We run robotics courses and school contests, and our own workshop builds the teaching equipment.
We need a small biped humanoid robot for learners aged twelve and up.

1. Volume: 50 robots a year, in small batches.
2. Size: no taller than 450 mm with its legs straight, and no heavier than 2.5 kg with its battery, so that a learner can lift it.
3. Movement: on flat, dry indoor floors it must walk, turn on the spot, crouch, and stand on one leg to kick a light ball.
4. Hands: each must pick up wooden rods and blocks 10 to 20 mm across, weighing up to 30 g, and lift them above the shoulder.
5. Sight: it needs a camera that can look at least 70° to either side, with a radio link for pictures and commands.
6. Battery: it must take the lithium-polymer packs we already stock (11.1 V, 1.6 Ah, 77 x 40 x 27 mm, XT60 power plug and a balance plug). A learner must be able to change the pack without tools. Our 12 V bench supplies, also with XT60 plugs, must be able to take its place.
7. Running time: 20 minutes of mixed exercises on one pack, at an average of 40 W.
8. Stop: one switch on the body must cut power to every drive.
9. Falls: learners will let it fall. A backward fall from standing must not harm the battery or the electronics.
10. Service: our technician uses hand tools. Taking off one cover should expose every plug on the circuit boards, and any drive must be replaceable by itself.
11. Looks: it also appears at open days and should have a bright, mirror-like finish.
12. Cost: no more than 3,500 euros each for parts and labour, with any tooling paid off within the first year's 50.

---

**What one leg has to carry**

I budget 2.1 kg: 1.1 kg above the hips and 0.5 kg for each leg. Standing upright on one leg, the hip's roll drive holds 1.1 x 9.81 x 0.030 + 0.5 x 9.81 x 0.060 = 0.62 N m. In the normal stance the shin leans 23°, so the knee is 29 mm ahead of the ankle. With about 1.85 kg above it, one knee holds 1.85 x 9.81 x 0.029 = 0.53 N m. A trunk leaning 30°, with its centre about 100 mm above the hip, asks 1.1 x 9.81 x 0.05 = 0.54 N m of one hip pitch drive.

**Two grades of one servo**

A bought bus servo contains motor, reducer, position sensor and driver, and weighs 55 g. At 11.1 V the stronger grade stalls at 1.67 N m and the cheaper one at 1.39 N m. I take a third as lasting: 0.56 and 0.46 N m. By estimate that warms a leg servo to 15 K under its cut-out, which a heat test has to confirm. The cheaper grade can't hold the knee. The stronger grade everywhere would waste money on eight axes, so it goes only into hip roll, hip pitch, knee, ankle pitch and ankle roll, ten in all.

Hip roll still exceeds its lasting torque upright, so the robot leans 11° over the standing foot before it lifts the other. I estimate that this brings the hip to about 0.45 N m, to be tested.

The ankles must outlast the foot's grip on the floor. The robot tips over the toe at 2.1 x 9.81 x 0.057 = 1.17 N m and over the outer edge at 0.66 N m, both below stall.

**Six axes in a short leg**

Turning without dragging a foot needs hip yaw as well as those five axes. Roll and pitch could be stacked at hip and ankle. Even head to head, that puts about 26 mm between axes, twice per leg. The robot is 402 mm tall with straight legs, so stacking would bring it to about 454 mm, over the limit, or shorten the 75 mm thigh and shin. Instead the two servos stand side by side under one folded cap, with their axes crossing at a point.

Most joints are forks, screwed to the horn on one side and turning on an acetal bush on the other. The bush is 7.92 mm in a reamed 8 mm hole. Hip yaw and shoulder pitch hang on the horn alone, which saves a second bearing but loads the servo's output bush sideways.

**Sheet for the bones, nylon for the skin**

Printed nylon legs would need no bending. But nylon is about 40 times softer than aluminium, so a 1.5 mm cheek would have to be about 5 mm thick for the same stiffness. The inner pivot screws of the two knees are only 4.2 mm apart, and thicker cheeks would make them collide. Milled brackets would work but cost more at 50 a year.

The brackets are therefore laser-cut 5052 aluminium, folded except for the flat thigh plates. Most are 1.5 mm thick; the pelvis and the long forks at hip and foot are 2 mm. Bends have an inside radius of one thickness. Both pivots of a fork are reamed in one jig after bending, so that they line up.

Covers, soles and hands come in nineteen shapes. Nineteen moulds can't be paid off over 50 robots, so these are sintered PA12, mostly with 1.5 mm walls. Sintering also gives hooks, bosses and undercuts freely, but hollow parts need holes for the powder. The covers are smoothed and given a mirror lacquer, and the brackets are chromed, except the black ankle caps.

**Arms, hands and head**

An arm held straight forward weighs about 0.25 kg, centred at most 115 mm from the shoulder. With 30 g at 226 mm it needs up to 0.28 + 0.07 = 0.35 N m, within the cheaper servo's 0.46. The elbow needs about 0.13 N m.

Wrists, grips and neck carry little, so 9 g micro servos (0.16 N m at stall) do there. Three fingers move as one piece against a fixed thumb with a rubber pad. Separately driven fingers would add servos and gain nothing on a 20 mm block. Opened 70°, the fingertips stand 29 mm above the pad. A third of stall gives 0.053 / 0.024 = 2.2 N at the tip, against a load of 0.29 N. The neck turns the webcam 80° each way.

**A pack that backward falls don't reach**

In the backpack, the battery would take every backward fall. It goes in the chest, in a bay whose walls stand on the metal frame. The bay's mouth is 103 mm wide for a 77 mm pack, so fingers and lead loops fit at both ends. The door has two tongues and a thumb screw. The XT60 pair lies on a shelf above the pack, where a bench supply can be plugged in instead. The 30 A main fuse has a shelf beside it, 26 mm of lead from the plug. On the power board it would leave about 160 mm of lead that could short unfused.

Falling backward, 2.1 kg drops about 0.12 m, which gives 2.5 J. The backpack has 2 mm walls and no board or lead fixed to it. Under its rim, ribs, posts and gussets on the back cover stand on the spine and the frame's corners, so the blow goes round the boards.

**Ten amps down each leg**

Five stalled leg servos draw about 10 A. Chaining them through their own 3 A plugs, the usual way, would overload the first plug. Each leg instead has a three-core trunk with a spliced drop to every servo, behind a 12 A fuse. The lighter waist and arm chains, two servos each, draw 2.8 A and can use the servo plugs.

The trunk runs down the front of the hip yoke under a guide. Nothing runs between the hips, which close up as they roll inward. At the shoulder a 135 mm loop serves the 119 mm that the raised, spread arm takes. The belly rocker is too small for the full current, so it works a switching transistor on the power board.

A pack without a protection board can catch fire if it is run flat. A voltage monitor on the power board therefore opens the same transistor when the pack stays below 9.6 V, or 3.2 V a cell, for a second, and keeps it open until the rocker is switched off. The buzzer warns earlier, at 10.2 V.

**Building and opening it**

Pelvis, chest frame and their four servos come first, then computer and deck. Hip yokes and shoulder forks go on their horns, and the legs and arms, built aside, are hung in them. Head, power board, chest cover, back cover, controller board and backpack follow; the main fuse and the battery are last. Four horn screws, one pivot screw, the guide's two screws, the trunk's plug and its lacing in the torso free a leg at its yoke. The power and controller boards face the rear, so removing the backpack's two screws exposes their plugs. They leave no free place under the backpack, so the computer lies behind the controller board, which would hide its two plugs. The board therefore has a 22 x 25 mm window over the header's plug and an 18 mm wide notch over the camera's, with at least 2 mm beside each plug for pliers.

**Check against the brief**

- Volume: met in principle; no piece needs a mould.
- Height: met, 402 mm with straight legs and 395 mm in its stance.
- Mass: 2.1 kg by estimate, to be weighed.
- Walking, turning, crouching and kicking: to be tested. One-leg poses are for moments, since hip roll comes close to its lasting torque and the knee, bent further by the lean, can pass it. The soles are 4 mm apart, so a foot must be lifted before it turns far inward.
- Hands: opening and torque suffice by calculation; the grip is to be tested.
- Camera and radio: met for the camera, 80° each way for the 70° asked. Wi-Fi is in the computer, but the aluminium spine beside it may shield it, so its range is to be tested.
- Battery and bench supply: met for size (78 mm between the stops for 77), plugs and a change without tools (one thumb screw), but the door stays off while the bench lead is plugged in. The robot averages 3.6 A but can draw 34 A with every drive stalled, so I have to ask what your supplies deliver. The low-voltage cut-off and the main fuse also guard a pack that has no protection board, but not against one weak cell or a short in the pack's own lead, ahead of the fuse. Either can still start a fire, so the stocked packs have to be checked for a protection board.
- Running time: 11.1 x 1.6 = 17.8 Wh lasts 27 minutes at 40 W, leaving a quarter in hand at 20. The average draw is to be tested.
- Stop: met for every drive while the transistor works, as all seven branches lie behind it. If it fails shorted, the rocker can't cut them, so the power board needs a second cut-off in series. There are no brakes, so the robot sinks.
- Backward fall: to be tested. A fall on one corner may dent the backpack, and a fall on the fingers can strip a micro servo. A forward fall can land on the battery's door; what the bay's rim and the 2.5 mm door pass on to the pack has to be worked out, then tried with a dummy pack.
- Service: met for the plugs on all three boards, the computer's through the controller board's openings, and for single drives, though for a grip or wrist drive the fingers' bonded pin has to be pulled first, and six other drives need a new spacer bonded on.
- Finish: met on the visible covers and most brackets; ankle caps, servo cases, rubber and small fittings stay plain.
- Cost: not costed; parts and labour must be priced against the 3,500 euros before release. Two servo grades, folded sheet and mould-free covers serve it.

The part I expect to wear first is the output bush of the hip yaw servo, which takes the leg's tilting load alone. If it works loose in the walking tests, the yoke needs a second bearing.

design.py (build123d, millimetres) builds the pieces and their assembly, and ends with product, the parts list, where each made piece names the folder of its shop programs. Part 1 of 4:

FILE: design.py
"""Small biped humanoid robot: 18 bus servos in folded aluminium brackets, five micro servos, nylon covers.

It faces -x; its left side is -y.
"""

import math
from functools import cache

from build123d import *


LEFT, RIGHT = -1, 1
X, Y, Z = Vector(1, 0, 0), Vector(0, 1, 0), Vector(0, 0, 1)

# ---------------------------------------------------------------- stock, screw holes and fits
SHEET, FORK_SHEET, WALL = 1.5, 2.0, 1.5  # the brackets' corners are bent to an inside radius of one thickness
M2_CLEAR, M2_SUNK_CLEAR, M2_SINK, M3_CLEAR = 2.3, 2.5, 4.5, 3.4
PILOT, TAPPING_CLEAR, HEAD_WELL, BOSS = 1.7, 2.5, 4.8, 5.5  # for 2.2 tapping screws
TAPPING_REACH = 10.0  # a pilot hole ends this far under a 9.5 screw's head
CLINCH_HOLE, INSERT_D, M3_WELL, M3_SINK = 4.2, 4.0, 6.4, 6.8
PLAY, HORN_PLAY = 0.3, 0.2  # round a servo, in sheet and in nylon; across a micro servo's horn
FIT = 0.15  # on each side, where a bracket or cover slides over what it is screwed to
LEAD_IN = 0.3  # chamfer at the mouth of a bore or pocket, and on a spigot
BOARD = 1.6

# ---------------------------------------------------------------- bus servo (Dynamixel AX pattern)
SERVO_HEAD, SERVO_TAIL, SERVO_HALF, SERVO_CORE = 11.5, 38.5, 16.0, 12.25
FLANGE, FLANGE_START = 4.0, 9.0
ROW, NEAR, FAR = 13.5, 14.5, 30.5  # M2 at 8 pitch in rows 27 apart
TAIL_ROW, TAIL_HOLE = 8.0, 36.0
TAIL_HOLES = [(-TAIL_ROW, TAIL_HOLE), (TAIL_ROW, TAIL_HOLE)]
DECK_HALF, DECK_END, SERVO_BACK = 9.5, 28.0, 19.5  # the raised middle of the case
HORN_D, HORN_THICK, HORN_FACE, HORN_CIRCLE = 22.0, 4.0, 20.5, 16.0
SOCKET_ACROSS, SOCKET_ALONG, PLUG_TOP = 4.9, 17.0, 15.0  # two three-pin sockets, sunk side by side in the back
JAW = SERVO_HALF + FIT  # the inner faces of a bracket that takes the servo between them
SLOT_HALF, SLOT_END, SLOT_MOUTH = DECK_HALF + PLAY, DECK_END + 0.5, 11.0  # the notch of a bracket round the raised middle
LEG_HALF = 17.0  # a bracket's edge beside the screw rows
PIVOT_D, PIVOT_PLAY, BUSH_RIM, BUSH_RIM_THICK, BUSH_LEAD = 8.0, 0.08, 11.0, 1.0, 0.4
SPACER, SPACER_BORE, SPACER_EDGE = 2.0, 4.2, 0.5
SPIGOT_D, SPIGOT = 6.4, 0.8  # the spacer's pilot in the horn's 6.5 recess
NARROW, WIDE = HORN_FACE, HORN_FACE + SPACER  # inner faces of a fork's cheeks
SHORT_BUSH, LONG_BUSH = 3.2, 5.0  # each leaves its cheek 0.5 or more either way
CHEEK_R = 12.0

# ---------------------------------------------------------------- 9 g micro servo, from its horn's face
MICRO_HALF, MICRO_HEAD, MICRO_TAIL, MICRO_TOP, MICRO_BOTTOM = 6.0, 6.0, 17.0, 8.0, 30.0
TAB_TOP, TAB_UNDER, TAB_REACH = 12.0, 14.5, 4.5
TAB_HOLES, TAB_PILOT = (8.5, -19.5), TAPPING_REACH - (TAB_UNDER - TAB_TOP)
ARM_LENGTH, ARM_WIDTH, ARM_THICK, MICRO_HUB = 14.0, 5.0, 1.6, 7.0  # SG90 horn; its arms are trimmed
MICRO_LEAD = 27.0  # the lead leaves the output end, near the bottom

# ---------------------------------------------------------------- legs
LEG_Y, ANKLE_X, ANKLE_Z = 30.0, -3.0, 35.0
SHIN, THIGH = 75.0, 75.0
SHIN_LEAN, THIGH_LEAN = 23.0, 9.0  # the stance
KNEE_SERVO_LEAN = 55.0  # its tail, ahead of the thigh's line
ROLL_SERVO_X = 2 * SERVO_HALF + PLAY  # behind the pitch axis
CAP_FRONT = 18.5  # inner face of the flange that carries the roll pivot
CAP_SKIRT = -4.0  # the cap's sides end here, so that the last bend clears the punch
FORK_FRONT, FORK_REAR = -(CAP_FRONT + SHEET + 0.7), ROLL_SERVO_X + HORN_FACE
FORK_MID, FORK_HALF = (FORK_FRONT + FORK_REAR) / 2, (FORK_REAR - FORK_FRONT) / 2
YOKE_HEIGHT = 47.5
YOKE_WAIST, YOKE_WAIST_Z, YOKE_HOLLOW = 6.0, 23.0, 16.0  # the front cheek makes way for the raised thigh
# the leg's trunk runs down the middle of that cheek, under a guide
GUIDE_LOW, GUIDE_TOP, GUIDE_WALL, GUIDE_EAR, GUIDE_SCREWS = 16.0, 39.0, 1.2, 3.0, [(-5.7, 36), (5.7, 36)]
TRUNK_WIDTH, TRUNK_DEPTH = 5.8, 2.0  # the guide's channel, for three cores side by side
CHEEK_FACE, GUIDE_THICK = FORK_FRONT - FORK_SHEET, TRUNK_DEPTH + GUIDE_WALL
SHELL_TOP, SHELL_SLOPE, SHELL_WINDOW = (22.0, -29.0), 10.0, 4.0  # the thigh shell's top falls toward the front, to pass that guide
SOLE_LENGTH, SOLE_WIDTH, SOLE_THICK, SOLE_CORNER, SOLE_EDGE = 112.0, 60.0, 9.0, 5.0, 0.6
SOLE_X, SOLE_OUT, PAD = -1.0, 2.0, 1.0  # the sole's middle, from the ankle
SOLE_RIM, SOLE_RIB, CELL_CORNER, POWDER_HOLE = 2.0, 9.0, 2.0, 5.0
CELL_LENGTH, CELL_WIDTH = (SOLE_LENGTH - 4 * SOLE_RIM) / 3, (SOLE_WIDTH - SOLE_RIB) / 2 - SOLE_RIM
CELLS = [(i * (CELL_LENGTH + SOLE_RIM), j * (CELL_WIDTH + SOLE_RIB) / 2) for i in (-1, 0, 1) for j in (-1, 1)]
FOOT_SCREWS = (-26.0, 0.0, 26.0)
SOLE_HOLES = [(FORK_MID + x - SOLE_X, 0) for x in FOOT_SCREWS]
FOOT_HEIGHT = ANKLE_Z - SOLE_THICK - PAD
BOX_BACK, BOX_TOP, BOX_BOTTOM, BOX_MOUTH = 69.0, 40.5, -14.0, 13.0
BOX_INSIDE = JAW + SHEET + 2  # room for the screw heads and the lead on the cap's sides
BOX_HOLES = [(ROLL_SERVO_X, 8), (ROLL_SERVO_X, 28)]  # their nuts lie in the roll servo's side recesses
GUARD, GUARD_TOP, GUARD_WEB_END, GUARD_TIP = 26.0, -14.0, -34.0, -42.5  # a relief notch ends the bend above the tip

KNEE_AT = Vector(ANKLE_X, 0, ANKLE_Z) + Vector(0, 0, SHIN).rotate(Axis.Y, -SHIN_LEAN)
HIP_AT = KNEE_AT + Vector(0, 0, THIGH).rotate(Axis.Y, THIGH_LEAN)
KNEE_TAIL = Z.rotate(Axis.Y, -KNEE_SERVO_LEAN)

# ---------------------------------------------------------------- torso, from the middle between the hip yaw horns
# the frame under the covers
PELVIS_TOP = HORN_FACE - SERVO_HALF
PELVIS_HALF, PELVIS_FRONT, LIP_HALF, LIP_TOP = 47.0, -17.0, 14.0, 16.5
SPINE_X, SPINE_HALF = SERVO_TAIL + FORK_SHEET, 41.0  # the spine's front face
SHOULDER_X, SHOULDER_Y, SHOULDER_Z = 10.0, 57.0, 80.0
FRAME_SIDE = SHOULDER_Y - HORN_FACE + SERVO_HALF
FRAME_FRONT, FRAME_GAP, FRAME_BOTTOM, FRAME_TOP = -10.0, 27.0, 45.0, 95.0
SHOULDER_HOLES = [(-ROW, NEAR), (-ROW, FAR), (ROW, NEAR), (ROW, FAR)]
FRAME_BOLTS = [(y, z) for y in (-36, 36) for z in (52, 77)]
COMPUTER_Z, USB_Y, USB_TOP, STANDOFF, LONG_STANDOFF = 64.0, -8.9, 33.0, 6.0, 18.0
COMPUTER_HOLES = [(y, z) for y in (-29, 29) for z in (-11.5, 11.5)]  # Raspberry Pi Zero pattern, 58 x 23
HEADER_AT, HEADER_PITCH, HEADER_PIN, HEADER_RISE = (14.0, -12.5), 2.54, 0.64, 3.8  # its angled header: six pins, and a seventh way blank as the key
HOUSING_GAP, HOUSING_LENGTH, CONTACT_GRIP = 1.5, 14.0, 0.04  # the crimp housing on it lies flat over the chips
HEADER_PINS = [HEADER_AT[0] + (k - 2.5) * HEADER_PITCH for k in range(6)]
LUG_Y, LUG_Z, LUG_THICK, LUG_HALF = 45.5, 90.0, 2.5, 4.0  # deck screws
LEAD_SLOT_Y, LEAD_SLOT_Z = 17.0, 41.0  # the ways through the spine
SEAT = 2.0  # nylon under a screw's head
# the battery bay in the chest
BATTERY, BATTERY_Y, FOAM, FOAM_GAP, FOAM_Y = (27.0, 77.0, 40.0), -1.5, 3.0, 2.2, 12.0  # the door squeezes the foam by a quarter
BAY_HALF, BAY_FLOOR, BAY_TOP, BAY_BACK, SHELF = 40.5, 39.0, 89.5, FRAME_FRONT - SEAT, 1.2
DOOR, DOOR_LAP, TONGUE, TONGUE_Y, LATCH_Z = 2.5, 1.5, 14.0, 26.0, 86.5
BAY_MOUTH = BAY_BACK - BATTERY[0] - FOAM_GAP
BAY_FRONT = BAY_MOUTH - DOOR
# The mouth runs round the chest's corners, so that the pack comes straight out with its leads and plugs, and fingers reach both its ends.
MOUTH_HALF, RIM_HALF, WING_SEAT, WING_LEAN, JAMB_BACK = 51.5, 43.0, 20.0, 37.0, -16.0
WING_WAY = Vector(math.cos(math.radians(WING_LEAN)), math.sin(math.radians(WING_LEAN)))
BATTERY_AT = Vector(BAY_BACK - BATTERY[0] / 2, BATTERY_Y, BAY_FLOOR + BATTERY[2] / 2)
PLUG, PLUG_AT = (15.5, 24.0, 8.0), Vector(-23, 18, BAY_FLOOR + BATTERY[2] + 0.5 + SHELF + 4)  # the XT60 pair lies on a shelf over the pack
FUSE, FUSE_AT = (14.0, 25.0, 8.0), Vector(-23, -32.5, PLUG_AT.Z)  # the main fuse has its own shelf beside the pair
BALANCE_PLUG, BALANCE_AT = (12.3, 4.0, 7.5), Vector(-21, 45, BAY_FLOOR + 3.75)  # JST XH; it stands on the bay's floor
BELLY_PLUG, BELLY_PITCH, BELLY_PLUG_AT = (7.5, 18.0, 23.0), 2.5, Vector(FRAME_FRONT + 3.75, 0, 57)  # the JST SM pair on the bay's back
CHEST_SCREWS = [(FRAME_FRONT, y, LATCH_Z) for y in (-33, 33)] + [(PELVIS_FRONT - 2 * FORK_SHEET, y, 11.5) for y in (-8, 8)]
BELLY, SWITCH_Z, SWITCH_Y, BUTTON_Y, LAMP_Y = -27.0, 25.0, 8.0, -10.5, -21.0  # the controls
ARCH_Y, ARCH_TOP = (15.0, 44.0), 14.0  # each leg's trunk swings in an arch of the belly as its hip yaws
SWITCH_DEPTH, SWITCH_PITCH, LAMP_LEGS = 17.1, 7.0, 4.0
BUTTON_THREAD, BUTTON_DEPTH, BUTTON_NECK, BUTTON_NUT = 7.0, 19.0, 4.0, 1.8
TORSO_BOTTOM, TORSO_TOP, TORSO_BACK = 2.5, 96.5, 58.0
# height, front and its half width, where the side starts and ends, its half width, the back's half width
TORSO_ROWS = [
    (TORSO_BOTTOM, BELLY, 26, -13, 44, 49, 43),
    (34, BELLY, 28, -13, 44, 50, 44),
    (41, -42, 41.5, -18, 42, 56, 46),
    (89, -42, 41.5, -24, 42, 56, 48),
    (TORSO_TOP, -35, 28, -22, 44, 56, 54),
]
WAIST_WINDOW = [(0, 16, 3), (38, 18, 3), (49, 35, 3), (SHOULDER_X + 1, 35), (SHOULDER_X + 1, 46), (-6, 46), (-6, 30, 3)]
# height, front, front corner, side, back
DECK_ROWS = [(TORSO_TOP, -40, -28, 56, 61.5), (101.5, -40, -28, 56, 61.5), (109.5, -39.5, -27, 51, 56.5)]
CROWN_ROWS = [DECK_ROWS[-1], (112.5, -38, -26, 45, 53.5), (113.6, -34, -24, 35, 49), (114, -28, -20, 24, 44)]
NECK_X, NECK_Z, NECK_LEAD = 22.0, 117.5, 14.0
PACK_HALF, UPPER_BACK, LOWER_BACK, PACK_STEP, PACK_TOP = 39.5, 82.5, 71.0, 42.0, 94.0
PACK_EDGE, PACK_WALL, PACK_INNER = 2.5, 2.0, 3.0  # edge radius; wall and inside radius
PACK_RIB, PACK_POST_Y, GUSSET_Z = 3.0, (15.0, 25.0), (64.0, 84.0)  # these carry a backward fall from the backpack's rim to the frame
PANEL, PANEL_RISE, PANEL_Y, GROOVES = (22.0, 23.5), 1.0, 21.0, (31.0, 36.0)
HOOK_Y, HOOK, HOOK_LIFT, PACK_SCREWS = 30.0, 7.0, 2.0, [(62.5, -12), (62.5, 12)]  # the backpack's hooks above and screws below
# the boards: seen from behind, +x is the robot's right and +y is up
POWER_BOARD, POWER_Z, POWER_HOLES = (78.0, 34.0), 22.5, [(-35.5, 0), (35.5, 0), (0, 13)]
CONTROL_BOARD, CONTROL_Z, CONTROL_MIDDLE = (72.0, 48.0), 70.0, -5.5  # its middle, from its origin
CONTROL_HOLES = [(x, CONTROL_MIDDLE + y) for x in (-30, 30) for y in (-20, 20)]
CONTROL_OPENINGS = [((15.3, -6), (22, 25)), ((USB_Y, 16), (18, 16))]  # middle and size, over the computer's header plug and the camera's plug
BOARD_CORNER, POWER_HOLE, CONTROL_HOLE, BATTERY_PITCH = 2.0, 2.7, 3.2, 7.2
SHORT_POSTS = [(y, COMPUTER_Z + z) for y, z in COMPUTER_HOLES] + [(y, POWER_Z + z) for y, z in POWER_HOLES]  # standoffs in the spine
LONG_POSTS = [(y, CONTROL_Z + z) for y, z in CONTROL_HOLES]
# the middle of each socket's pins
BATTERY_PADS, SWITCH_SOCKET, POWER_LINK, LEG_SOCKET, WAIST_SOCKET, ARM_SOCKET = (0, -7.5), (-9, 13), (9, 12), (21, -14), (33, -9.2), (33, 9.2)
CONTROL_LINK, COMPUTER_SOCKET, BELLY_SOCKET, HEAD_SOCKET, WRIST_SOCKET, GRIP_SOCKET = (-2, -14), (-16, -14.5), (-29.5, -14.5), (10, 14), (30, -5), (30, 5)

# ---------------------------------------------------------------- head, from the neck horn's face
HEAD_TURN = 23.0
HEAD_BOTTOM, HEAD_TOP, HEAD_DOME, HEAD_EDGE = -0.5, 51.5, 72.0, 4.0
HEAD_CHIN, HEAD_CHEEK, HEAD_BROW, EYE_Z = 21.5, 25.0, 21.5, 27.0  # half widths
FACE_X = -19.0  # the seam of the face plate
COLLAR_D, COLLAR_DROP = 36.0, 3.0
CRADLE_X, CRADLE_THICK, FACE_SCREW_Y = -7.0, 2.5, 15.5
CAMERA, LENS_D, LENS_LENGTH = (10.0, 23.0, 24.0), 12.0, 8.0
CAMERA_HOLES = [(-8, EYE_Z + 8), (8, EYE_Z + 8)]

# ---------------------------------------------------------------- arms
ROLL_OUT, ROLL_DROP, ARM_SPREAD = 24.0, 14.5, 22.0
FORK_WEB_HALF, FORK_LIP = 19.0, 10.0
UPPER_ARM, ELBOW_AHEAD, ELBOW_BEND = 63.0, 17.0, 90.0
LINK_Z = -41.5  # top of the arm link's plate
COVER_HALF, COVER_INNER, COVER_BOTTOM, COVER_TOP, COVER_ROOF = 21.0, -17.5, -44.0, 14.0, 2.2
COVER_EDGE, RIM_AHEAD, RIM_PROUD, RIM_HEIGHT = 1.0, 5.0, 1.0, 2.0  # the rim over the elbow
ELBOW_WEB, ELBOW_DROP = 21.5, 21.0
FOREARM = 72.0
# along the forearm: half width, top, bottom, upper and lower chamfer
FOREARM_ROWS = [(0, 23.5, 17, -13.5, 9.5, 6), (-20, 23.5, 16, -13.5, 8.5, 6), (-66, 15.5, 13, -15.5, 2.5, 2.5), (-FOREARM, 13, 11.5, -12, 2.5, 2.5)]
FOREARM_SCREWS = [(y, z) for y in (-10, 10) for z in (11, -9)]
WRIST_HORN, STEM_D, STEM_PLAY, LEAD_Z = -(MICRO_BOTTOM + 2.5), 18.0, 0.5, 10.5
GROMMET_BORE, GROMMET_HOLE, GROMMET_RIM, GROMMET_LIP = 4.0, 6.4, 9.5, 1.6
HAND_HALF, PALM_BACK, PALM_TOP, PALM_BOTTOM = 18.5, -6.0, 13.5, -12.5
KNUCKLE_X, KNUCKLE_Z, NOSE_R, KNUCKLE_R, GRIP_OPEN = -29.5, 5.5, 13.8, 8.0, 5.0
THUMB, THUMB_HALF, THUMB_TOP, THUMB_PAD = 26.5, 9.0, -14.0, (12.0, 17.0)  # from the knuckle; it reaches under the fingertips
GRIP_HORN = HAND_HALF - ARM_THICK
PIN_CHEEK, FINGER_GAP = 2.5, 2.5  # the three fingers are one piece
PIN_D, PIN_LENGTH, PIN_PROUD, PIN_BOND, PIN_PLAY = 2.0, 6.0, 1.0, 0.15, 0.3  # bonded in the fingers with an end left for pliers, running in the palm
PALM_STEP = PIN_CHEEK + 0.4 - HAND_HALF  # the palm's face beside the pin's cheek


# ================================================================ features
class Outline(BaseSketchObject):
    """A polygon through corners (u, v), rounded where they are (u, v, radius)."""

    def __init__(self, *corners, mode=Mode.ADD):
        points, turns = [Vector(c[0], c[1]) for c in corners], []
        for k, (point, corner) in enumerate(zip(points, corners)):
            back, on = (points[k - 1] - point).normalized(), (points[(k + 1) % len(points)] - point).normalized()
            radius, half = (corner[2] if len(corner) > 2 else 0), math.acos(back.dot(on)) / 2
            land = radius / math.tan(half)
            turns.append((point + back * land, point + (back + on).normalized() * (radius / math.sin(half) - radius), point + on * land))
        super().__init__(face_through(turns), mode=mode)


class Belt(BaseSketchObject):
    """The outline that a belt takes anticlockwise round circles (u, v, radius); a negative radius is a hollow."""

    def __init__(self, *circles, mode=Mode.ADD):
        centres = [Vector(u, v) for u, v, _ in circles]
        normals, turns = [], []
        for k, (_, _, radius) in enumerate(circles):
            span = centres[(k + 1) % len(circles)] - centres[k]
            lean = math.degrees(math.acos((radius - circles[(k + 1) % len(circles)][2]) / span.length))
            normals.append(span.normalized().rotate(Axis.Z, -lean))
        for k, (_, _, radius) in enumerate(circles):
            start, end = (math.degrees(math.atan2(n.Y, n.X)) for n in (normals[k - 1], normals[k]))
            wrap = (end - start) % 360 - (360 if radius < 0 else 0)
            turns.append(tuple(centres[k] + X.rotate(Axis.Z, start + wrap * share) * radius for share in (0, 0.5, 1)))
        super().__init__(face_through(turns), mode=mode)


def face_through(turns):
    """A face from its turns (start, middle, end), joined by straight lines."""
    edges = []
    for (start, middle, end), following in zip(turns, turns[1:] + turns[:1]):
        if (end - start).length > 1e-6:
            edges.append(Edge.make_three_point_arc(start, middle, end))
        if (following[0] - end).length > 1e-6:
            edges.append(Edge.make_line(end, following[0]))
    face = Face(Wire(edges))
    return face if face.normal_at().Z > 0 else -face


def both_sides(*corners):
    """These corners and their mirror images across the v axis."""
    return [*corners, *((-c[0], *c[1:]) for c in reversed(corners))]


def both_halves(*corners):
    """These corners and their mirror images across the u axis."""
    return [*corners, *((c[0], -c[1], *c[2:]) for c in reversed(corners))]


class Bend(BasePartObject):
    """A right-angle bend about a line through centre, from the plate that lies toward first to the one toward second."""

    def __init__(self, centre, first, second, length, thickness=SHEET):
        ring = Solid.make_cylinder(2 * thickness, length, angle=90) - Solid.make_cylinder(thickness, length)
        plane = Plane(centre, x_dir=first, z_dir=first.cross(second)).offset(-length / 2)
        super().__init__(plane * ring.solid())


class Block(BasePartObject):
    """A box between two x, two y and two z."""

    def __init__(self, xs, ys, zs, mode=Mode.ADD):
        size = [abs(b - a) for a, b in (xs, ys, zs)]
        super().__init__(Solid.make_box(*size, Plane((min(xs), min(ys), min(zs)))), mode=mode)


class Rod(BasePartObject):
    """A cylinder of this diameter from a point along a direction."""

    def __init__(self, at, way, diameter, length, mode=Mode.ADD):
        super().__init__(Solid.make_cylinder(diameter / 2, length, Plane(at, z_dir=way)), mode=mode)


def at_x(x):
    return Plane.YZ.offset(x)


def at_y(y):
    """The plane (x, z) at y; its normal is -y."""
    return Plane.XZ.offset(-y)


def at_z(z):
    return Plane.XY.offset(z)


def holes(points, diameter):
    """Round holes in the sketch at hand."""
    with Locations(*points):
        Circle(diameter / 2, mode=Mode.SUBTRACT)


def countersinks(points, way, depth):
    """Holes for ISO 10642 M2 screws in the part at hand, entered from way."""
    with Locations(*(Plane(point, z_dir=way) for point in points)):
        CounterSinkHole(M2_SUNK_CLEAR / 2, M2_SINK / 2, depth + 0.01, 90)


def lead_ins(points, way, diameter, size=LEAD_IN):
    """Chamfers the mouths of bores in the part at hand; way points out of them."""
    with Locations(*(Plane(point, z_dir=way) for point in points)):
        Cone(diameter / 2 - size, diameter / 2 + size, 2 * size, align=(Align.CENTER, Align.CENTER, Align.MAX), mode=Mode.SUBTRACT)


def horn_circle(u=0, v=0):
    return [(u + i * HORN_CIRCLE / 2, v + j * HORN_CIRCLE / 2) for i, j in ((1, 0), (0, 1), (-1, 0), (0, -1))]


def horn_pattern(u=0, v=0):
    """Four M2 on the Dynamixel AX horn's 16 circle and the reamed pivot: a cheek fits either the horn or the idler bush."""
    holes(horn_circle(u, v), M2_CLEAR)
    holes([(u, v)], PIVOT_D)


def flange_holes(*along):
    """A bus servo's flange holes: across, and toward its tail."""
    return [(across, v) for v in along for across in (-ROW, ROW)]


def knee_point(across, along):
    """A point of the knee servo's face in the thigh's (x, z)."""
    point = KNEE_TAIL * along + Y.cross(KNEE_TAIL) * across
    return point.X, point.Z - THIGH


# ================================================================ bought parts
def make_servo_case():
    """Bus servo with a plug in each socket; the horn is toward +z, the tail toward -y."""
    with BuildPart() as case:
        with BuildSketch():
            Outline(*both_sides((6, SERVO_HEAD), (SERVO_CORE, 5), (SERVO_CORE, -SERVO_TAIL + 0.25), (12, -SERVO_TAIL)))
        extrude(amount=SERVO_HALF, both=True)
        with BuildSketch(at_z(SERVO_HALF - FLANGE), at_z(-SERVO_HALF)):
            Outline(*both_sides((SERVO_CORE, 4 - FLANGE_START), (SERVO_HALF, -FLANGE_START), (SERVO_HALF, 4 - SERVO_TAIL), (12, -SERVO_TAIL)))
            holes([(u, -v) for u, v in flange_holes(NEAR, (NEAR + FAR) / 2, FAR)], 2)
        extrude(amount=FLANGE)
        chamfer(case.faces().sort_by(Axis.Y)[0].edges().filter_by(Axis.X), 0.5)
        with BuildSketch(at_z(SERVO_HALF)):
            Outline(*both_sides((DECK_HALF, -5), (DECK_HALF, -DECK_END, 1.5)))
            Circle(HORN_D / 2 + 0.4, mode=Mode.SUBTRACT)
        extrude(amount=2.5)
        with BuildSketch(at_z(-SERVO_BACK)):
            Outline(*both_sides((DECK_HALF, 9, 8), (DECK_HALF, -14, 1.5)))
        extrude(amount=SERVO_BACK - SERVO_HALF)
        for side in (-1, 1):
            with BuildSketch(at_z(-SERVO_HALF)):
                with Locations((side * SOCKET_ACROSS, -SOCKET_ALONG)):
                    Rectangle(9.4, 5)
            extrude(amount=SERVO_HALF - PLUG_TOP, mode=Mode.SUBTRACT)
            for face in (-1, 1):
                Rod((side * TAIL_ROW, -TAIL_HOLE, face * SERVO_HALF), -face * Z, 2, 6.5, Mode.SUBTRACT)
        Rod((0, 0, SERVO_HALF), -Z, 6.1, 8, Mode.SUBTRACT)
        Rod((0, 0, -SERVO_BACK), Z, 3, 7, Mode.SUBTRACT)
    return case.part


def make_servo_horn():
    with BuildPart() as horn:
        with BuildSketch(at_z(HORN_FACE)):
            Circle(HORN_D / 2)
            holes(horn_circle(), 2)
        extrude(amount=-HORN_THICK)
        Rod((0, 0, HORN_FACE - HORN_THICK), -Z, 6, 8.4)
        Rod((0, 0, HORN_FACE), -Z, 6.5, 1, Mode.SUBTRACT)
    return horn.part


def make_micro_case():
    """9 g servo; the horn's face is z = 0, the tail toward -y."""
    with BuildPart() as case:
        Block((-MICRO_HALF, MICRO_HALF), (-MICRO_TAIL, MICRO_HEAD), (-MICRO_BOTTOM, -MICRO_TOP))
        with BuildSketch(at_z(-TAB_UNDER)):
            Outline(*both_sides((MICRO_HALF, MICRO_HEAD + TAB_REACH, 1.5), (MICRO_HALF, -MICRO_TAIL - TAB_REACH, 1.5)))
            holes([(0, y) for y in TAB_HOLES], M2_CLEAR)
        extrude(amount=TAB_UNDER - TAB_TOP)
        Block((-1.8, 1.8), (MICRO_HEAD, MICRO_HEAD + 0.5), (-MICRO_LEAD - 1, 1 - MICRO_LEAD))  # where the lead leaves
        Rod((0, 0, -MICRO_TOP), Z, 11.6, 3.7)
        Rod((0, 0, -4), -Z, 4.9, 6, Mode.SUBTRACT)
    return case.part


def make_micro_horn():
    """Output shaft with its two-armed horn, which lies along x."""
    with BuildPart() as horn:
        with BuildSketch():
            SlotOverall(ARM_LENGTH, ARM_WIDTH)
        extrude(amount=-ARM_THICK)
        Rod((0, 0, 0), -Z, MICRO_HUB, 4.2)
        Rod((0, 0, -4.2), -Z, 4.8, 5.7)
        Rod((0, 0, 0), -Z, 2, 5, Mode.SUBTRACT)
    return horn.part


def make_pan_screw(d, length, head, height, point=0.0):
    """Cross-recessed pan head screw; a tapping screw has a point."""
    tip = [(0.2, -length), (d / 2, point - length)] if point else [(0.38 * d, -length), (d / 2, 0.12 * d - length)]
    with BuildPart() as screw:
        with BuildSketch(Plane.XZ):
            Outline((0, -length), *tip, (d / 2, 0), (head / 2, 0), (head / 2, height, height / 2), (0, height))
        revolve(axis=Axis.Z)
        with BuildSketch(at_z(height)):
            Rectangle(d, d / 4)
            Rectangle(d / 4, d)
        extrude(amount=-0.6 * height, mode=Mode.SUBTRACT)
    return screw.part


def make_sunk_screw(d, length):
    """ISO 10642."""
    with BuildPart() as screw:
        with BuildSketch(Plane.XZ):
            Outline((0, -length), (0.4 * d, -length), (d / 2, 0.1 * d - length), (d / 2, -0.62 * d), (1.12 * d, 0), (0, 0))
        revolve(axis=Axis.Z)
        with BuildSketch():
            RegularPolygon(d / 3, 6, major_radius=False)
        extrude(amount=-0.44 * d, mode=Mode.SUBTRACT)
    return screw.part


def make_thumb_screw():
    """DIN 653 M3 x 6; the knurl isn't drawn."""
    with BuildPart() as screw:
        Rod((0, 0, 0), Z, 12, 2.5)
        chamfer(screw.edges().filter_by(GeomType.CIRCLE), 0.3)
        Rod((0, 0, 0), -Z, 3, 6)
    return screw.part


def make_insert(length):
    with BuildPart() as insert:
        Rod((0, 0, 0), -Z, INSERT_D, length)
        Hole(1.5)
    return insert.part


def make_clinch_nut():
    with BuildPart() as nut:
        Rod((0, 0, 0), Z, 6.3, 1.5)
        Rod((0, 0, 0), -Z, CLINCH_HOLE, 0.9)
        Hole(1.5)
    return nut.part


def make_standoff(d, length):
    with BuildPart() as standoff:
        Rod((0, 0, 0), Z, CLINCH_HOLE, length)
        Hole(d / 2)
    return standoff.part


def make_knuckle_pin():
    with BuildPart() as pin:
        Rod((0, 0, 0), Z, PIN_D, PIN_LENGTH)
        chamfer(pin.edges().filter_by(GeomType.CIRCLE), 0.2)
    return pin.part


def make_grommet():
    """The sheet lies from z = 0 to its thickness. It is slit to go round the leads; the slit isn't drawn."""
    bore, groove, rim, top = GROMMET_BORE / 2, GROMMET_HOLE / 2, GROMMET_RIM / 2, SHEET + GROMMET_LIP
    with BuildPart() as grommet:
        with BuildSketch(Plane.XZ):
            Outline((bore, -GROMMET_LIP, 0.5), (rim, -GROMMET_LIP, 0.5), (rim, 0), (groove, 0), (groove, SHEET), (rim, SHEET), (rim, top, 0.5), (bore, top, 0.5))
        revolve(axis=Axis.Z)
    return grommet.part


def make_battery():
    with BuildPart() as battery:
        Box(*BATTERY)
        fillet(battery.edges().filter_by(Axis.Y), 2)
    return battery.part


def make_battery_plug():
    """Plug and socket, mated; the leads leave at both ends."""
    with BuildPart() as plug:
        Box(*PLUG)
        chamfer(plug.edges().filter_by(Axis.Y).group_by(Axis.X)[-1], 2.5)
    return plug.part


def make_main_fuse():
    """Mini blade fuse and its receptacles in a sleeve; both leads leave toward +y."""
    with BuildPart() as fuse:
        Box(*FUSE)
        fillet(fuse.edges().filter_by(Axis.Y), 1.5)
    return fuse.part


def make_balance_plug():
    with BuildPart() as plug:
        Box(*BALANCE_PLUG)
    return plug.part


def make_belly_plug():
    """Plug and socket, mated; the socket is the lower half, and the latch lies toward +x."""
    depth, width, length = BELLY_PLUG
    with BuildPart() as plug:
        Block((-depth / 2, depth / 2), (-width / 2, width / 2), (-length / 2, 3))
        Block((1 - depth / 2, depth / 2 - 1), (1.2 - width / 2, width / 2 - 1.2), (3, length / 2))
        Block((depth / 2 - 1, depth / 2 + 2), (-2.5, 2.5), (-2, length / 2 - 2))
    return plug.part


def make_switch():
    with BuildPart() as switch:
        Block((-9.5, 9.5), (-6.35, 6.35), (-11, 0))
        Block((-10.5, 10.5), (-7.5, 7.5), (0, 2))
        with BuildSketch(Plane.XZ):
            Outline((-8.3, 2), (8.3, 2), (8.3, 5.1), (-8.3, 2.6))
        extrude(amount=5, both=True)
        for x in (-SWITCH_PITCH / 2, SWITCH_PITCH / 2):
            Block((x - 0.4, x + 0.4), (-2.4, 2.4), (-SWITCH_DEPTH, -11))
    return switch.part


def make_button():
    """Push button; its bush passes through the panel, whose face is z = 0."""
    with BuildPart() as button:
        Rod((0, 0, -14), Z, 9.5, 14 - BUTTON_NECK)
        Rod((0, 0, 3), -Z, BUTTON_THREAD, 3 + BUTTON_NECK)
        Rod((0, 0, 3), Z, 4, 5)
        for x in (-2, 2):
            Block((x - 1, x + 1), (-0.3, 0.3), (-BUTTON_DEPTH, -14))
    return button.part


def make_button_nut():
    with BuildPart() as nut:
        with BuildSketch():
            RegularPolygon(5, 6, major_radius=False)
            Circle(BUTTON_THREAD / 2, mode=Mode.SUBTRACT)
        extrude(amount=BUTTON_NUT)
    return nut.part


def make_lamp():
    with BuildPart() as lamp:
        with BuildSketch(Plane.XZ):
            Outline((0, 0), (1.9, 0), (1.9, 1), (1.5, 1), (1.5, 5.16, 1.45), (0, 5.16))
        revolve(axis=Axis.Z)
        for x in (-1.25, 1.25):
            Block((x - 0.25, x + 0.25), (-0.25, 0.25), (-LAMP_LEGS, 0))
    return lamp.part


def make_computer():
    """Board with processor, radio, card holder and angled pin header, and the camera's micro-USB plug in its socket."""
    with BuildPart() as computer:
        with BuildSketch():
            RectangleRounded(65, 30, 3)
            holes(COMPUTER_HOLES, 2.75)
        extrude(amount=BOARD)
        Block((-1, 14), (-7, 8), (BOARD, BOARD + 1.2))
        Block((-17, -5), (-5, 7), (BOARD, BOARD + 1.6))
        Block((19, 31), (-6, 6), (BOARD, BOARD + 1.4))
        Block((USB_Y - 4, USB_Y + 4), (9.5, 16), (BOARD, BOARD + 2.8))
        Block((USB_Y - 5.3, USB_Y + 5.3), (16, USB_TOP), (BOARD - 2.1, BOARD + 4.9))
        row, half, top = HEADER_AT[1], HEADER_PIN / 2, BOARD + HEADER_RISE
        Block((HEADER_PINS[0] - HEADER_PITCH / 2, HEADER_PINS[-1] + 1.5 * HEADER_PITCH), (row - HEADER_PITCH / 2, row + HEADER_PITCH / 2), (BOARD, BOARD + 2.5))
        with BuildSketch(*(at_x(x) for x in HEADER_PINS)):
            tip = row + HOUSING_GAP + 6
            Outline((row - half, BOARD), (row + half, BOARD), (row + half, top - half), (tip, top - half), (tip, top + half), (row - half, top + half))
        extrude(amount=half, both=True)
    return computer.part


def make_computer_plug():
    """Crimp housing for a 2.54 header, about the computer's origin."""
    mouth, middle, half = HEADER_AT[1] + HOUSING_GAP, BOARD + HEADER_RISE, HEADER_PITCH / 2
    with BuildPart() as plug:
        Block((HEADER_PINS[0] - half, HEADER_PINS[-1] + 3 * half), (mouth, mouth + HOUSING_LENGTH), (middle - half, middle + half))
        with BuildSketch(at_y(mouth)):
            with Locations(*((x, middle) for x in HEADER_PINS)):
                Rectangle(HEADER_PIN - CONTACT_GRIP, HEADER_PIN - CONTACT_GRIP)
        extrude(amount=-7, mode=Mode.SUBTRACT)
    return plug.part


def make_webcam():
    """It looks toward -x; the origin is the middle of its back."""
    depth, width, height = CAMERA
    with BuildPart() as webcam:
        with BuildSketch(Plane.YZ):
            RectangleRounded(width, height, 2)
        extrude(amount=-depth)
        Rod((-depth, 0, 0), -X, LENS_D, LENS_LENGTH)
        Rod((-depth - LENS_LENGTH, 0, 0), X, 7, 1, Mode.SUBTRACT)
        for y, z in CAMERA_HOLES:
            Rod((0, y, z - EYE_Z), -X, 2, 5, Mode.SUBTRACT)
    return webcam.part


# ================================================================ pivots
def make_bush(length):
    """Idler bush: the screw clamps it to the servo, and the cheek turns on it. Its foot is z = 0."""
    bore, journal, top = M3_CLEAR / 2, (PIVOT_D - PIVOT_PLAY) / 2, length + BUSH_RIM_THICK
    with BuildPart() as bush:
        with BuildSketch(Plane.XZ):
            Outline((bore, 0), (journal - BUSH_LEAD, 0), (journal, BUSH_LEAD), (journal, length), (BUSH_RIM / 2, length), (BUSH_RIM / 2, top), (bore, top))
        revolve(axis=Axis.Z)
    return bush.part


def make_short_bush():
    return make_bush(SHORT_BUSH)


def make_long_bush():
    return make_bush(LONG_BUSH)


def make_horn_spacer():
    """Bonded to the horn, on its spigot; the chamfer leads the fork's cheek over it. The horn's face is z = 0."""
    bore, spigot, rim = SPACER_BORE / 2, SPIGOT_D / 2, HORN_D / 2
    with BuildPart() as spacer:
        with BuildSketch(Plane.XZ):
            Outline((bore, -SPIGOT), (spigot, -SPIGOT), (spigot, 0), (rim, 0), (rim, SPACER - SPACER_EDGE), (rim - SPACER_EDGE, SPACER), (bore, SPACER))
        revolve(axis=Axis.Z)
        with Locations(*horn_circle()):
            Hole(M2_CLEAR / 2)
    return spacer.part


# ================================================================ legs
def make_sole():
    """Hollow between two skins; the lower one backs the whole pad. The origin is the middle of its top."""
    with BuildPart() as sole:
        with BuildSketch():
            RectangleRounded(SOLE_LENGTH, SOLE_WIDTH, SOLE_CORNER)
        extrude(amount=-SOLE_THICK)
        chamfer(sole.edges().group_by(Axis.Z)[-1], SOLE_EDGE)
        with BuildSketch(at_z(-WALL)):
            with Locations(*CELLS):
                RectangleRounded(CELL_LENGTH, CELL_WIDTH, CELL_CORNER)
        extrude(amount=2 * WALL - SOLE_THICK, mode=Mode.SUBTRACT)
        with BuildSketch(at_z(-SOLE_THICK)):  # the powder runs out here
            with Locations(*CELLS), GridLocations(CELL_LENGTH / 2, 0, 2, 1):
                Circle(POWDER_HOLE / 2)
        extrude(amount=WALL, mode=Mode.SUBTRACT)
        with Locations(*SOLE_HOLES):
            Hole(INSERT_D / 2, SOLE_THICK - WALL)
    return sole.part


def make_sole_pad():
    with BuildPart() as pad:
        with BuildSketch():
            RectangleRounded(SOLE_LENGTH - 1, SOLE_WIDTH - 1, SOLE_CORNER - 0.5)
        extrude(amount=PAD)
    return pad.part


def make_foot_fork():
    """The origin is on the roll axis, midway between the cheeks. Turned round, it sets the other sole outward."""
    t, half = FORK_SHEET, 10.0
    root = 2 * t - FOOT_HEIGHT
    with BuildPart() as fork:
        with BuildSketch(at_x(FORK_HALF)):
            Belt((0, 0, CHEEK_R), (-half, root, 0), (half, root, 0))
            horn_pattern()
        extrude(amount=t)
        lead_ins([X * (FORK_HALF + t)], X, PIVOT_D)
        Bend((FORK_HALF - t, 0, root), X, -Z, 2 * half, t)
        mirror(about=Plane.YZ)
        with BuildSketch(at_z(-FOOT_HEIGHT)):
            Rectangle(2 * (FORK_HALF - t), 2 * half)
            holes([(x, SOLE_OUT) for x in FOOT_SCREWS], M3_CLEAR)
        extrude(amount=t)
    return fork.part


def make_hip_yoke():
    """The origin is the hip's centre."""
    t, half = FORK_SHEET, 13.0
    root, hollow = YOKE_HEIGHT - 2 * t, YOKE_WAIST + YOKE_HOLLOW
    with BuildPart() as yoke:
        with BuildSketch(at_x(FORK_REAR)):
            Belt((0, 0, half), (half, root, 0), (-half, root, 0))
            horn_pattern()
        extrude(amount=t)
        with BuildSketch(at_x(CHEEK_FACE)):
            Belt((0, 0, CHEEK_R), (hollow, YOKE_WAIST_Z, -YOKE_HOLLOW), (half, root, 0), (-half, root, 0), (-hollow, YOKE_WAIST_Z, -YOKE_HOLLOW))
            horn_pattern()
            holes(GUIDE_SCREWS, 2)  # M2
        extrude(amount=t)
        lead_ins([X * (FORK_REAR + t)], X, PIVOT_D)
        lead_ins([X * CHEEK_FACE], -X, PIVOT_D)
        Bend((FORK_REAR - t, 0, root), X, Z, 2 * half, t)
        Bend((FORK_FRONT + t, 0, root), -X, Z, 2 * half, t)
        with BuildSketch(at_z(YOKE_HEIGHT - t)):
            Outline(*both_halves((FORK_FRONT + t, half), (FORK_REAR - t, half)))
            Circle(PIVOT_D / 2, mode=Mode.SUBTRACT)
        extrude(amount=t)
        countersinks([(x, y, YOKE_HEIGHT - t) for x, y in horn_circle()], -Z, t)
    return yoke.part


def make_trunk_guide():
    """Holds the leg's trunk flat on the middle of the yoke's front cheek, where neither the caps nor the thighs come. The origin is the hip's centre."""
    half, (ear, ear_z) = TRUNK_WIDTH / 2 + GUIDE_WALL, GUIDE_SCREWS[1]
    with BuildPart() as guide:
        with BuildSketch(at_x(CHEEK_FACE)):
            Outline(*both_sides((half, GUIDE_LOW, 0.5), (half, ear_z - 9, 4), (ear + GUIDE_EAR, ear_z - 1, 3), (ear + GUIDE_EAR, GUIDE_TOP, 2.5)))
        extrude(amount=-GUIDE_THICK)
        with BuildSketch(at_x(CHEEK_FACE)):  # the channel flares at its upper mouth, where the trunk swings
            Outline(*both_sides((TRUNK_WIDTH / 2, GUIDE_LOW - 1), (TRUNK_WIDTH / 2, GUIDE_TOP - 1, 2), (TRUNK_WIDTH / 2 + 1, GUIDE_TOP + 1)))
        extrude(amount=-TRUNK_DEPTH, mode=Mode.SUBTRACT)
        countersinks([(CHEEK_FACE - GUIDE_THICK, y, z) for y, z in GUIDE_SCREWS], -X, GUIDE_THICK)
    return guide.part


def servo_cap():
    """Holds the pitch and the roll servo with their axes crossed at the origin."""
    t, root, tongue = SHEET, SERVO_TAIL, 9.0
    front, rear, half = t - CAP_FRONT, ROLL_SERVO_X + SERVO_HALF - t, JAW - t
    notch = [(SLOT_HALF, SLOT_MOUTH, 1), (SLOT_HALF, SLOT_END, 1.5), (-SLOT_HALF, SLOT_END, 1.5), (-SLOT_HALF, SLOT_MOUTH, 1)]
    with BuildPart() as cap:
        with BuildSketch(at_y(JAW + t)):
            Outline((front, root), (rear, root), (rear, CAP_SKIRT, 6), (14, CAP_SKIRT, 3), (14, 6, 2), *notch, (front, SLOT_MOUTH, 2))
            holes(flange_holes(NEAR, FAR), M2_CLEAR)
        extrude(amount=t)
        Bend(((front + rear) / 2, half, root), Y, Z, rear - front)
        mirror(about=Plane.XZ)
        with BuildSketch(at_z(root + t)):
            Outline(*both_halves((front, half), (rear, half)))
        extrude(amount=t)
        with BuildSketch(at_x(rear + t)):
            Outline(*both_sides((half, root), (half, root - 2), (LEG_HALF, root - 4, 1), (LEG_HALF, SLOT_MOUTH, 2), *notch[:2]))
            holes(flange_holes(NEAR, FAR), M2_CLEAR)
        extrude(amount=t)
        Bend((rear, 0, root), X, Z, 2 * half)
        with BuildSketch(at_x(-CAP_FRONT - t)):
            Belt((0, 0, tongue), (half - 2, root, 0), (2 - half, root, 0))
            Circle(CLINCH_HOLE / 2, mode=Mode.SUBTRACT)
        extrude(amount=t)
        Bend((front, 0, root), -X, Z, 2 * (half - 2))
    return cap.part


def make_hip_cap():
    """The pitch servo's lead goes in by the outer window, and down the roll servo's side recess."""
    with BuildPart() as cap:
        add(servo_cap())
        with BuildSketch(Plane.XZ):
            with Locations((24, (NEAR + FAR) / 2)):
                RectangleRounded(11, 7, 2)
        extrude(amount=JAW + SHEET, both=True, mode=Mode.SUBTRACT)
    return cap.part


def make_ankle_cap():
    """With seats for the ankle box's nuts."""
    with BuildPart() as cap:
        add(servo_cap())
        with BuildSketch(at_z(SERVO_TAIL + SHEET)):
            with Locations((SERVO_HALF - 1, 0)):
                RectangleRounded(22, 16, 4)  # way for the bus lead
        extrude(amount=SHEET, mode=Mode.SUBTRACT)
        with BuildSketch(Plane.XZ):
            with Locations(*BOX_HOLES):
                Circle(CLINCH_HOLE / 2)
        extrude(amount=JAW + SHEET, both=True, mode=Mode.SUBTRACT)
    return cap.part


def make_ankle_box():
    """Open at top and bottom; it slides down over the cap and carries no load. The origin is the ankle's centre."""
    outside, front, rim, face = BOX_INSIDE + WALL, -LEG_HALF - 1, 4.5, JAW + SHEET + FIT
    tongue = [(BOX_MOUTH, 6, 2), (SLOT_HALF, SLOT_MOUTH, 1), (SLOT_HALF, FAR - rim, 1.5), (front, FAR - rim, 2)]  # over the pitch servo's horn
    with BuildPart() as box:
        with BuildSketch(Plane.XZ):
            Outline((BOX_BACK, BOX_TOP), (BOX_BACK, BOX_BOTTOM), (BOX_MOUTH, BOX_BOTTOM, 2), *tongue, (front, BOX_TOP, 6))
        extrude(amount=outside, both=True)
        fillet(box.edges().filter_by(Axis.Z).group_by(Axis.X)[-1], 2.5)
        fillet(box.faces().sort_by(Axis.Z)[-1].edges().sort_by(Axis.X)[-1], 0.5)
        with BuildSketch(at_z(BOX_BOTTOM)):
            Outline(*both_halves((front - 1, BOX_INSIDE), (BOX_BACK - WALL, BOX_INSIDE, 1)))
        extrude(amount=BOX_TOP - BOX_BOTTOM, mode=Mode.SUBTRACT)
        with BuildSketch(at_x(ROLL_SERVO_X)):  # pads that ramp onto the cap
            for side in (-1, 1):
                Outline((side * BOX_INSIDE, -2), (side * face, 2), (side * face, 34), (side * BOX_INSIDE, 34))
        extrude(amount=6, both=True)
        with Locations(*(Plane((x, side * outside, z), z_dir=side * Y) for x, z in BOX_HOLES for side in (-1, 1))):
            CounterSinkHole(M3_CLEAR / 2, M3_SINK / 2, outside - JAW, 90)
    return box.part


def make_shin():
    """A channel with the pointed guard in front. The origin is the knee; the ankle lies toward -z."""
    t = SHEET
    root = 2 * t - GUARD
    with BuildPart() as shin:
        with BuildSketch(at_y(WIDE + t)):
            Belt((0, 0, 15), (-19, GUARD_TOP, 0), (-19, GUARD_TIP, 0), (0, -SHIN, 16), (29, -25, -20))
            Outline((-18, GUARD_TOP), (root, GUARD_TOP), (root, GUARD_WEB_END), (root + t, GUARD_WEB_END), (root + t, GUARD_WEB_END - t),
                    (-GUARD, GUARD_WEB_END - t, 1), (-GUARD + 0.5, GUARD_TIP, 1), (-18, GUARD_TIP))
            horn_pattern()
            horn_pattern(0, -SHIN)
        extrude(amount=t)
        lead_ins([(0, WIDE + t, 0), (0, WIDE + t, -SHIN)], Y, PIVOT_D)
        Bend((root, WIDE - t, (GUARD_TOP + GUARD_WEB_END) / 2), -X, Y, GUARD_TOP - GUARD_WEB_END)
        mirror(about=Plane.XZ)
        Block((-GUARD, t - GUARD), (t - WIDE, WIDE - t), (GUARD_WEB_END, GUARD_TOP))
    return shin.part


def thigh_outline(inset=0.0):
    """Hip, curved front, point of the knee, knee, hollow of the back, seat."""
    circles = [(0, 0, CHEEK_R), (0, -60, 41), (-36.5, -69, 4.5), (0, -THIGH, 15.5), (40, -61, -25), (15, -9, 14)]
    return [(x, z, radius - inset) for x, z, radius in circles]


def make_thigh_plate(face):
    """Lies flat, the hip at the origin and the knee toward -y; countersunk on its top (face 1) or underside (-1)."""
    with BuildPart() as plate:
        with BuildSketch():
            Belt(*thigh_outline())
            horn_pattern()
            holes([(0, -THIGH)], HORN_D + 1)
        extrude(amount=SHEET)
        lead_ins([Z * SHEET * (face > 0)], face * Z, PIVOT_D)
        countersinks([(*knee_point(*hole), SHEET * (face > 0)) for hole in flange_holes(NEAR, FAR)], face * Z, SHEET)
    return plate.part


def make_left_thigh_plate():
    return make_thigh_plate(1)


def make_right_thigh_plate():
    return make_thigh_plate(-1)

def make_thigh_shell():
    """Closes the thigh between its plates, and packs the knee servo out to them. The origin is the hip."""
    back_end, lip = -56.0, 26.0
    top = Plane((SHELL_TOP[0], 0, SHELL_TOP[1]), x_dir=X.rotate(Axis.Y, -SHELL_SLOPE), z_dir=Z.rotate(Axis.Y, -SHELL_SLOPE))
    pad = both_sides((LEG_HALF, 46), (LEG_HALF, SLOT_MOUTH), (SLOT_HALF, SLOT_MOUTH), (SLOT_HALF, SLOT_END))
    with BuildPart() as room:
        with BuildSketch(Plane.XZ):
            Belt(*thigh_outline(WALL))
        extrude(amount=NARROW, both=True)
        split(bisect_by=top.offset(-WALL), keep=Keep.BOTTOM)
    with BuildPart() as shell:
        with BuildSketch(Plane.XZ):
            Belt(*thigh_outline())
            Outline((-50, 0), (40, 0), (40, back_end), (0, back_end), knee_point(0, lip), knee_point(-30, lip), (-50, -80), mode=Mode.INTERSECT)
        extrude(amount=NARROW, both=True)
        add(room.part, mode=Mode.SUBTRACT)
        with BuildSketch(at_y(NARROW), at_y(-JAW)):
            Outline(*(knee_point(*corner) for corner in pad))
            Belt(*thigh_outline(WALL / 2), mode=Mode.INTERSECT)
            holes([knee_point(*hole) for hole in flange_holes(NEAR, FAR)], M2_CLEAR)
        extrude(amount=NARROW - JAW)
        split(bisect_by=top, keep=Keep.BOTTOM)
        with BuildSketch(at_y(NARROW), at_y(-JAW - 1)):  # the lead runs from the servo's socket through this channel
            Outline(*(knee_point(*corner) for corner in ((0, NEAR + 3), (0, FAR - 3), (LEG_HALF + 1, FAR - 3), (LEG_HALF + 1, NEAR + 3))))
        extrude(amount=NARROW - JAW - 1, mode=Mode.SUBTRACT)
        with BuildSketch(top):
            with Locations((SHELL_WINDOW - SHELL_TOP[0], 0)):
                RectangleRounded(16, 14, 4)  # way for the trunk
        extrude(amount=-WALL, mode=Mode.SUBTRACT)
    return shell.part


# ================================================================ torso frame
def servo_window(u, v, tail):
    """Clears a servo's horn and raised middle in the sketch at hand; tail is the angle of its tail."""
    with Locations(Location((u, v), tail)):
        Circle(HORN_D / 2 + 0.8, mode=Mode.SUBTRACT)
        with Locations((SLOT_END / 2, 0)):
            RectangleRounded(SLOT_END, 2 * SLOT_HALF, 1.5, mode=Mode.SUBTRACT)


def make_pelvis():
    """Floor for the two yaw servos, with the spine behind and a lip in front."""
    t = FORK_SHEET
    root, rear = PELVIS_TOP + t, SPINE_X - t
    with BuildPart() as pelvis:
        with BuildSketch(at_z(PELVIS_TOP - t)):
            Outline(*both_halves((PELVIS_FRONT, LIP_HALF), (PELVIS_FRONT + 1, 36, 4), (-7, PELVIS_HALF, 4), (35, PELVIS_HALF, 2), (rear, SPINE_HALF)))
            for side in (LEFT, RIGHT):
                servo_window(0, side * LEG_Y, 0)
        extrude(amount=t)
        countersinks([(x, side * LEG_Y + y, PELVIS_TOP - t) for side in (LEFT, RIGHT) for y, x in flange_holes(NEAR, FAR)], -Z, t)
        Bend((rear, 0, root), X, -Z, 2 * SPINE_HALF, t)
        with BuildSketch(at_x(SPINE_X)):
            Outline(*both_sides((SPINE_HALF, root), (SPINE_HALF, FRAME_TOP - 2, 3)))
            holes(FRAME_BOLTS, M3_CLEAR)
            holes(SHORT_POSTS + LONG_POSTS, CLINCH_HOLE)
            with Locations((0, 18)):
                RectangleRounded(22, 12, 3, mode=Mode.SUBTRACT)  # way for the battery's leads and plug
            with Locations((0, COMPUTER_Z + 8)):
                RectangleRounded(44, 20, 4, mode=Mode.SUBTRACT)
            with Locations((-LEAD_SLOT_Y, LEAD_SLOT_Z), (LEAD_SLOT_Y, LEAD_SLOT_Z)):
                RectangleRounded(17, 8, 3, mode=Mode.SUBTRACT)
        extrude(amount=t)
        Bend((PELVIS_FRONT, 0, root), -X, -Z, 2 * LIP_HALF, t)
        with BuildSketch(at_x(PELVIS_FRONT - 2 * t)):
            Outline(*both_sides((LIP_HALF, root), (LIP_HALF, LIP_TOP, 2)))
            holes([(y, z) for _, y, z in CHEST_SCREWS[2:]], CLINCH_HOLE)
        extrude(amount=t)
    return pelvis.part


def make_chest_frame():
    """A band round the two shoulder servos, open in front."""
    t = SHEET
    side, front, rear = FRAME_SIDE - t, FRAME_FRONT + 2 * t, SPINE_X - 2 * t
    middle, height = (FRAME_TOP + FRAME_BOTTOM) / 2, FRAME_TOP - FRAME_BOTTOM
    with BuildPart() as frame:
        with BuildSketch(at_y(FRAME_SIDE + t)):
            Outline((front, FRAME_BOTTOM), (rear, FRAME_BOTTOM), (rear, FRAME_TOP), (front, FRAME_TOP))
            servo_window(SHOULDER_X, SHOULDER_Z, -90)
            holes([(SHOULDER_X + u, SHOULDER_Z - v) for u, v in SHOULDER_HOLES], M2_CLEAR)
        extrude(amount=t)
        with BuildSketch(at_x(FRAME_FRONT)):
            Outline((side, FRAME_BOTTOM), (side, FRAME_TOP), (FRAME_GAP, FRAME_TOP, 3), (FRAME_GAP, FRAME_BOTTOM, 3))
            holes([(LUG_Y, LUG_Z), CHEST_SCREWS[1][1:]], CLINCH_HOLE)
        extrude(amount=t)
        Bend((front, side, middle), -X, Y, height)
        Bend((rear, side, middle), X, Y, height)
        mirror(about=Plane.XZ)
        with BuildSketch(at_x(SPINE_X - t)):
            Outline(*both_sides((side, FRAME_BOTTOM), (side, FRAME_TOP)))
            holes([*FRAME_BOLTS, (-LUG_Y, LUG_Z), (LUG_Y, LUG_Z)], CLINCH_HOLE)
            with Locations((0, COMPUTER_Z + 2)):
                RectangleRounded(56, 28, 4, mode=Mode.SUBTRACT)
        extrude(amount=t)
    return frame.part


def make_battery_foam():
    with BuildPart() as foam:
        with BuildSketch():
            RectangleRounded(10, 34, 2)
        extrude(amount=FOAM)
    return foam.part


def make_board(size, screws, hole, middle=0.0):
    with BuildPart() as board:
        with BuildSketch():
            with Locations((0, middle)):
                RectangleRounded(*size, BOARD_CORNER)
            holes(screws, hole)
        extrude(amount=BOARD)
    return board.part


def make_power_board():
    with BuildPart() as board:
        add(make_board(POWER_BOARD, POWER_HOLES, POWER_HOLE))
        with Locations(BATTERY_PADS), GridLocations(BATTERY_PITCH, 0, 2, 1):  # the battery's leads are soldered in these
            Hole(1.5)
    return board.part


def make_controller_board():
    """The computer's two plugs are reached through its openings."""
    with BuildPart() as board:
        add(make_board(CONTROL_BOARD, CONTROL_HOLES, CONTROL_HOLE, CONTROL_MIDDLE))
        with BuildSketch():
            for middle, size in CONTROL_OPENINGS:
                with Locations(middle):
                    RectangleRounded(*size, BOARD_CORNER)
        extrude(amount=BOARD, mode=Mode.SUBTRACT)
    return board.part


# ================================================================ torso covers
@cache
def torso_body(wall=0.0):
    """The faceted skin of the torso; with a wall, the room inside, open at the top."""
    with BuildPart() as body:
        for k, (z, front, front_half, start, end, half, back_half) in enumerate(TORSO_ROWS):
            lean, radius = 0.5 * wall, 5 - wall
            with BuildSketch(at_z(z + wall * (k in (0, 1, 2)) - lean * (k == 3))):
                Outline(*both_halves((front + wall, front_half - lean, radius), (start + lean, half - wall, radius),
                                     (end - lean, half - wall, radius), (TORSO_BACK - wall, back_half - lean, radius)))
        loft(ruled=True)
    return body.part


@cache
def torso_shell():
    """Both halves in one, with the openings for waist, shoulders and pelvis."""
    with BuildPart() as shell:
        add(torso_body())
        add(torso_body(WALL), mode=Mode.SUBTRACT)
        with BuildSketch():
            Outline(*both_halves((PELVIS_FRONT - 4.5, 27), (-12, 45.5), (-8, PELVIS_HALF + 0.3), (SPINE_X + FORK_SHEET + 0.5, PELVIS_HALF + 0.3)))
        extrude(amount=TORSO_BOTTOM + WALL + 1, mode=Mode.SUBTRACT)
        with BuildSketch(at_y(60), at_y(-38)):
            Outline(*WAIST_WINDOW)
            Outline(*((SHOULDER_X + x, *rest) for x, *rest in both_sides((LEG_HALF, 45.5, 2), (LEG_HALF, TORSO_TOP + 1))))
        extrude(amount=22, mode=Mode.SUBTRACT)
    return shell.part


def wing_point(along, out=0.0):
    """A point (x, y) so far along the seat of the door's right wing, and so far out from it."""
    point = Vector(BAY_MOUTH, RIM_HALF) + WING_WAY * along + Z.cross(WING_WAY) * out
    return point.X, point.Y
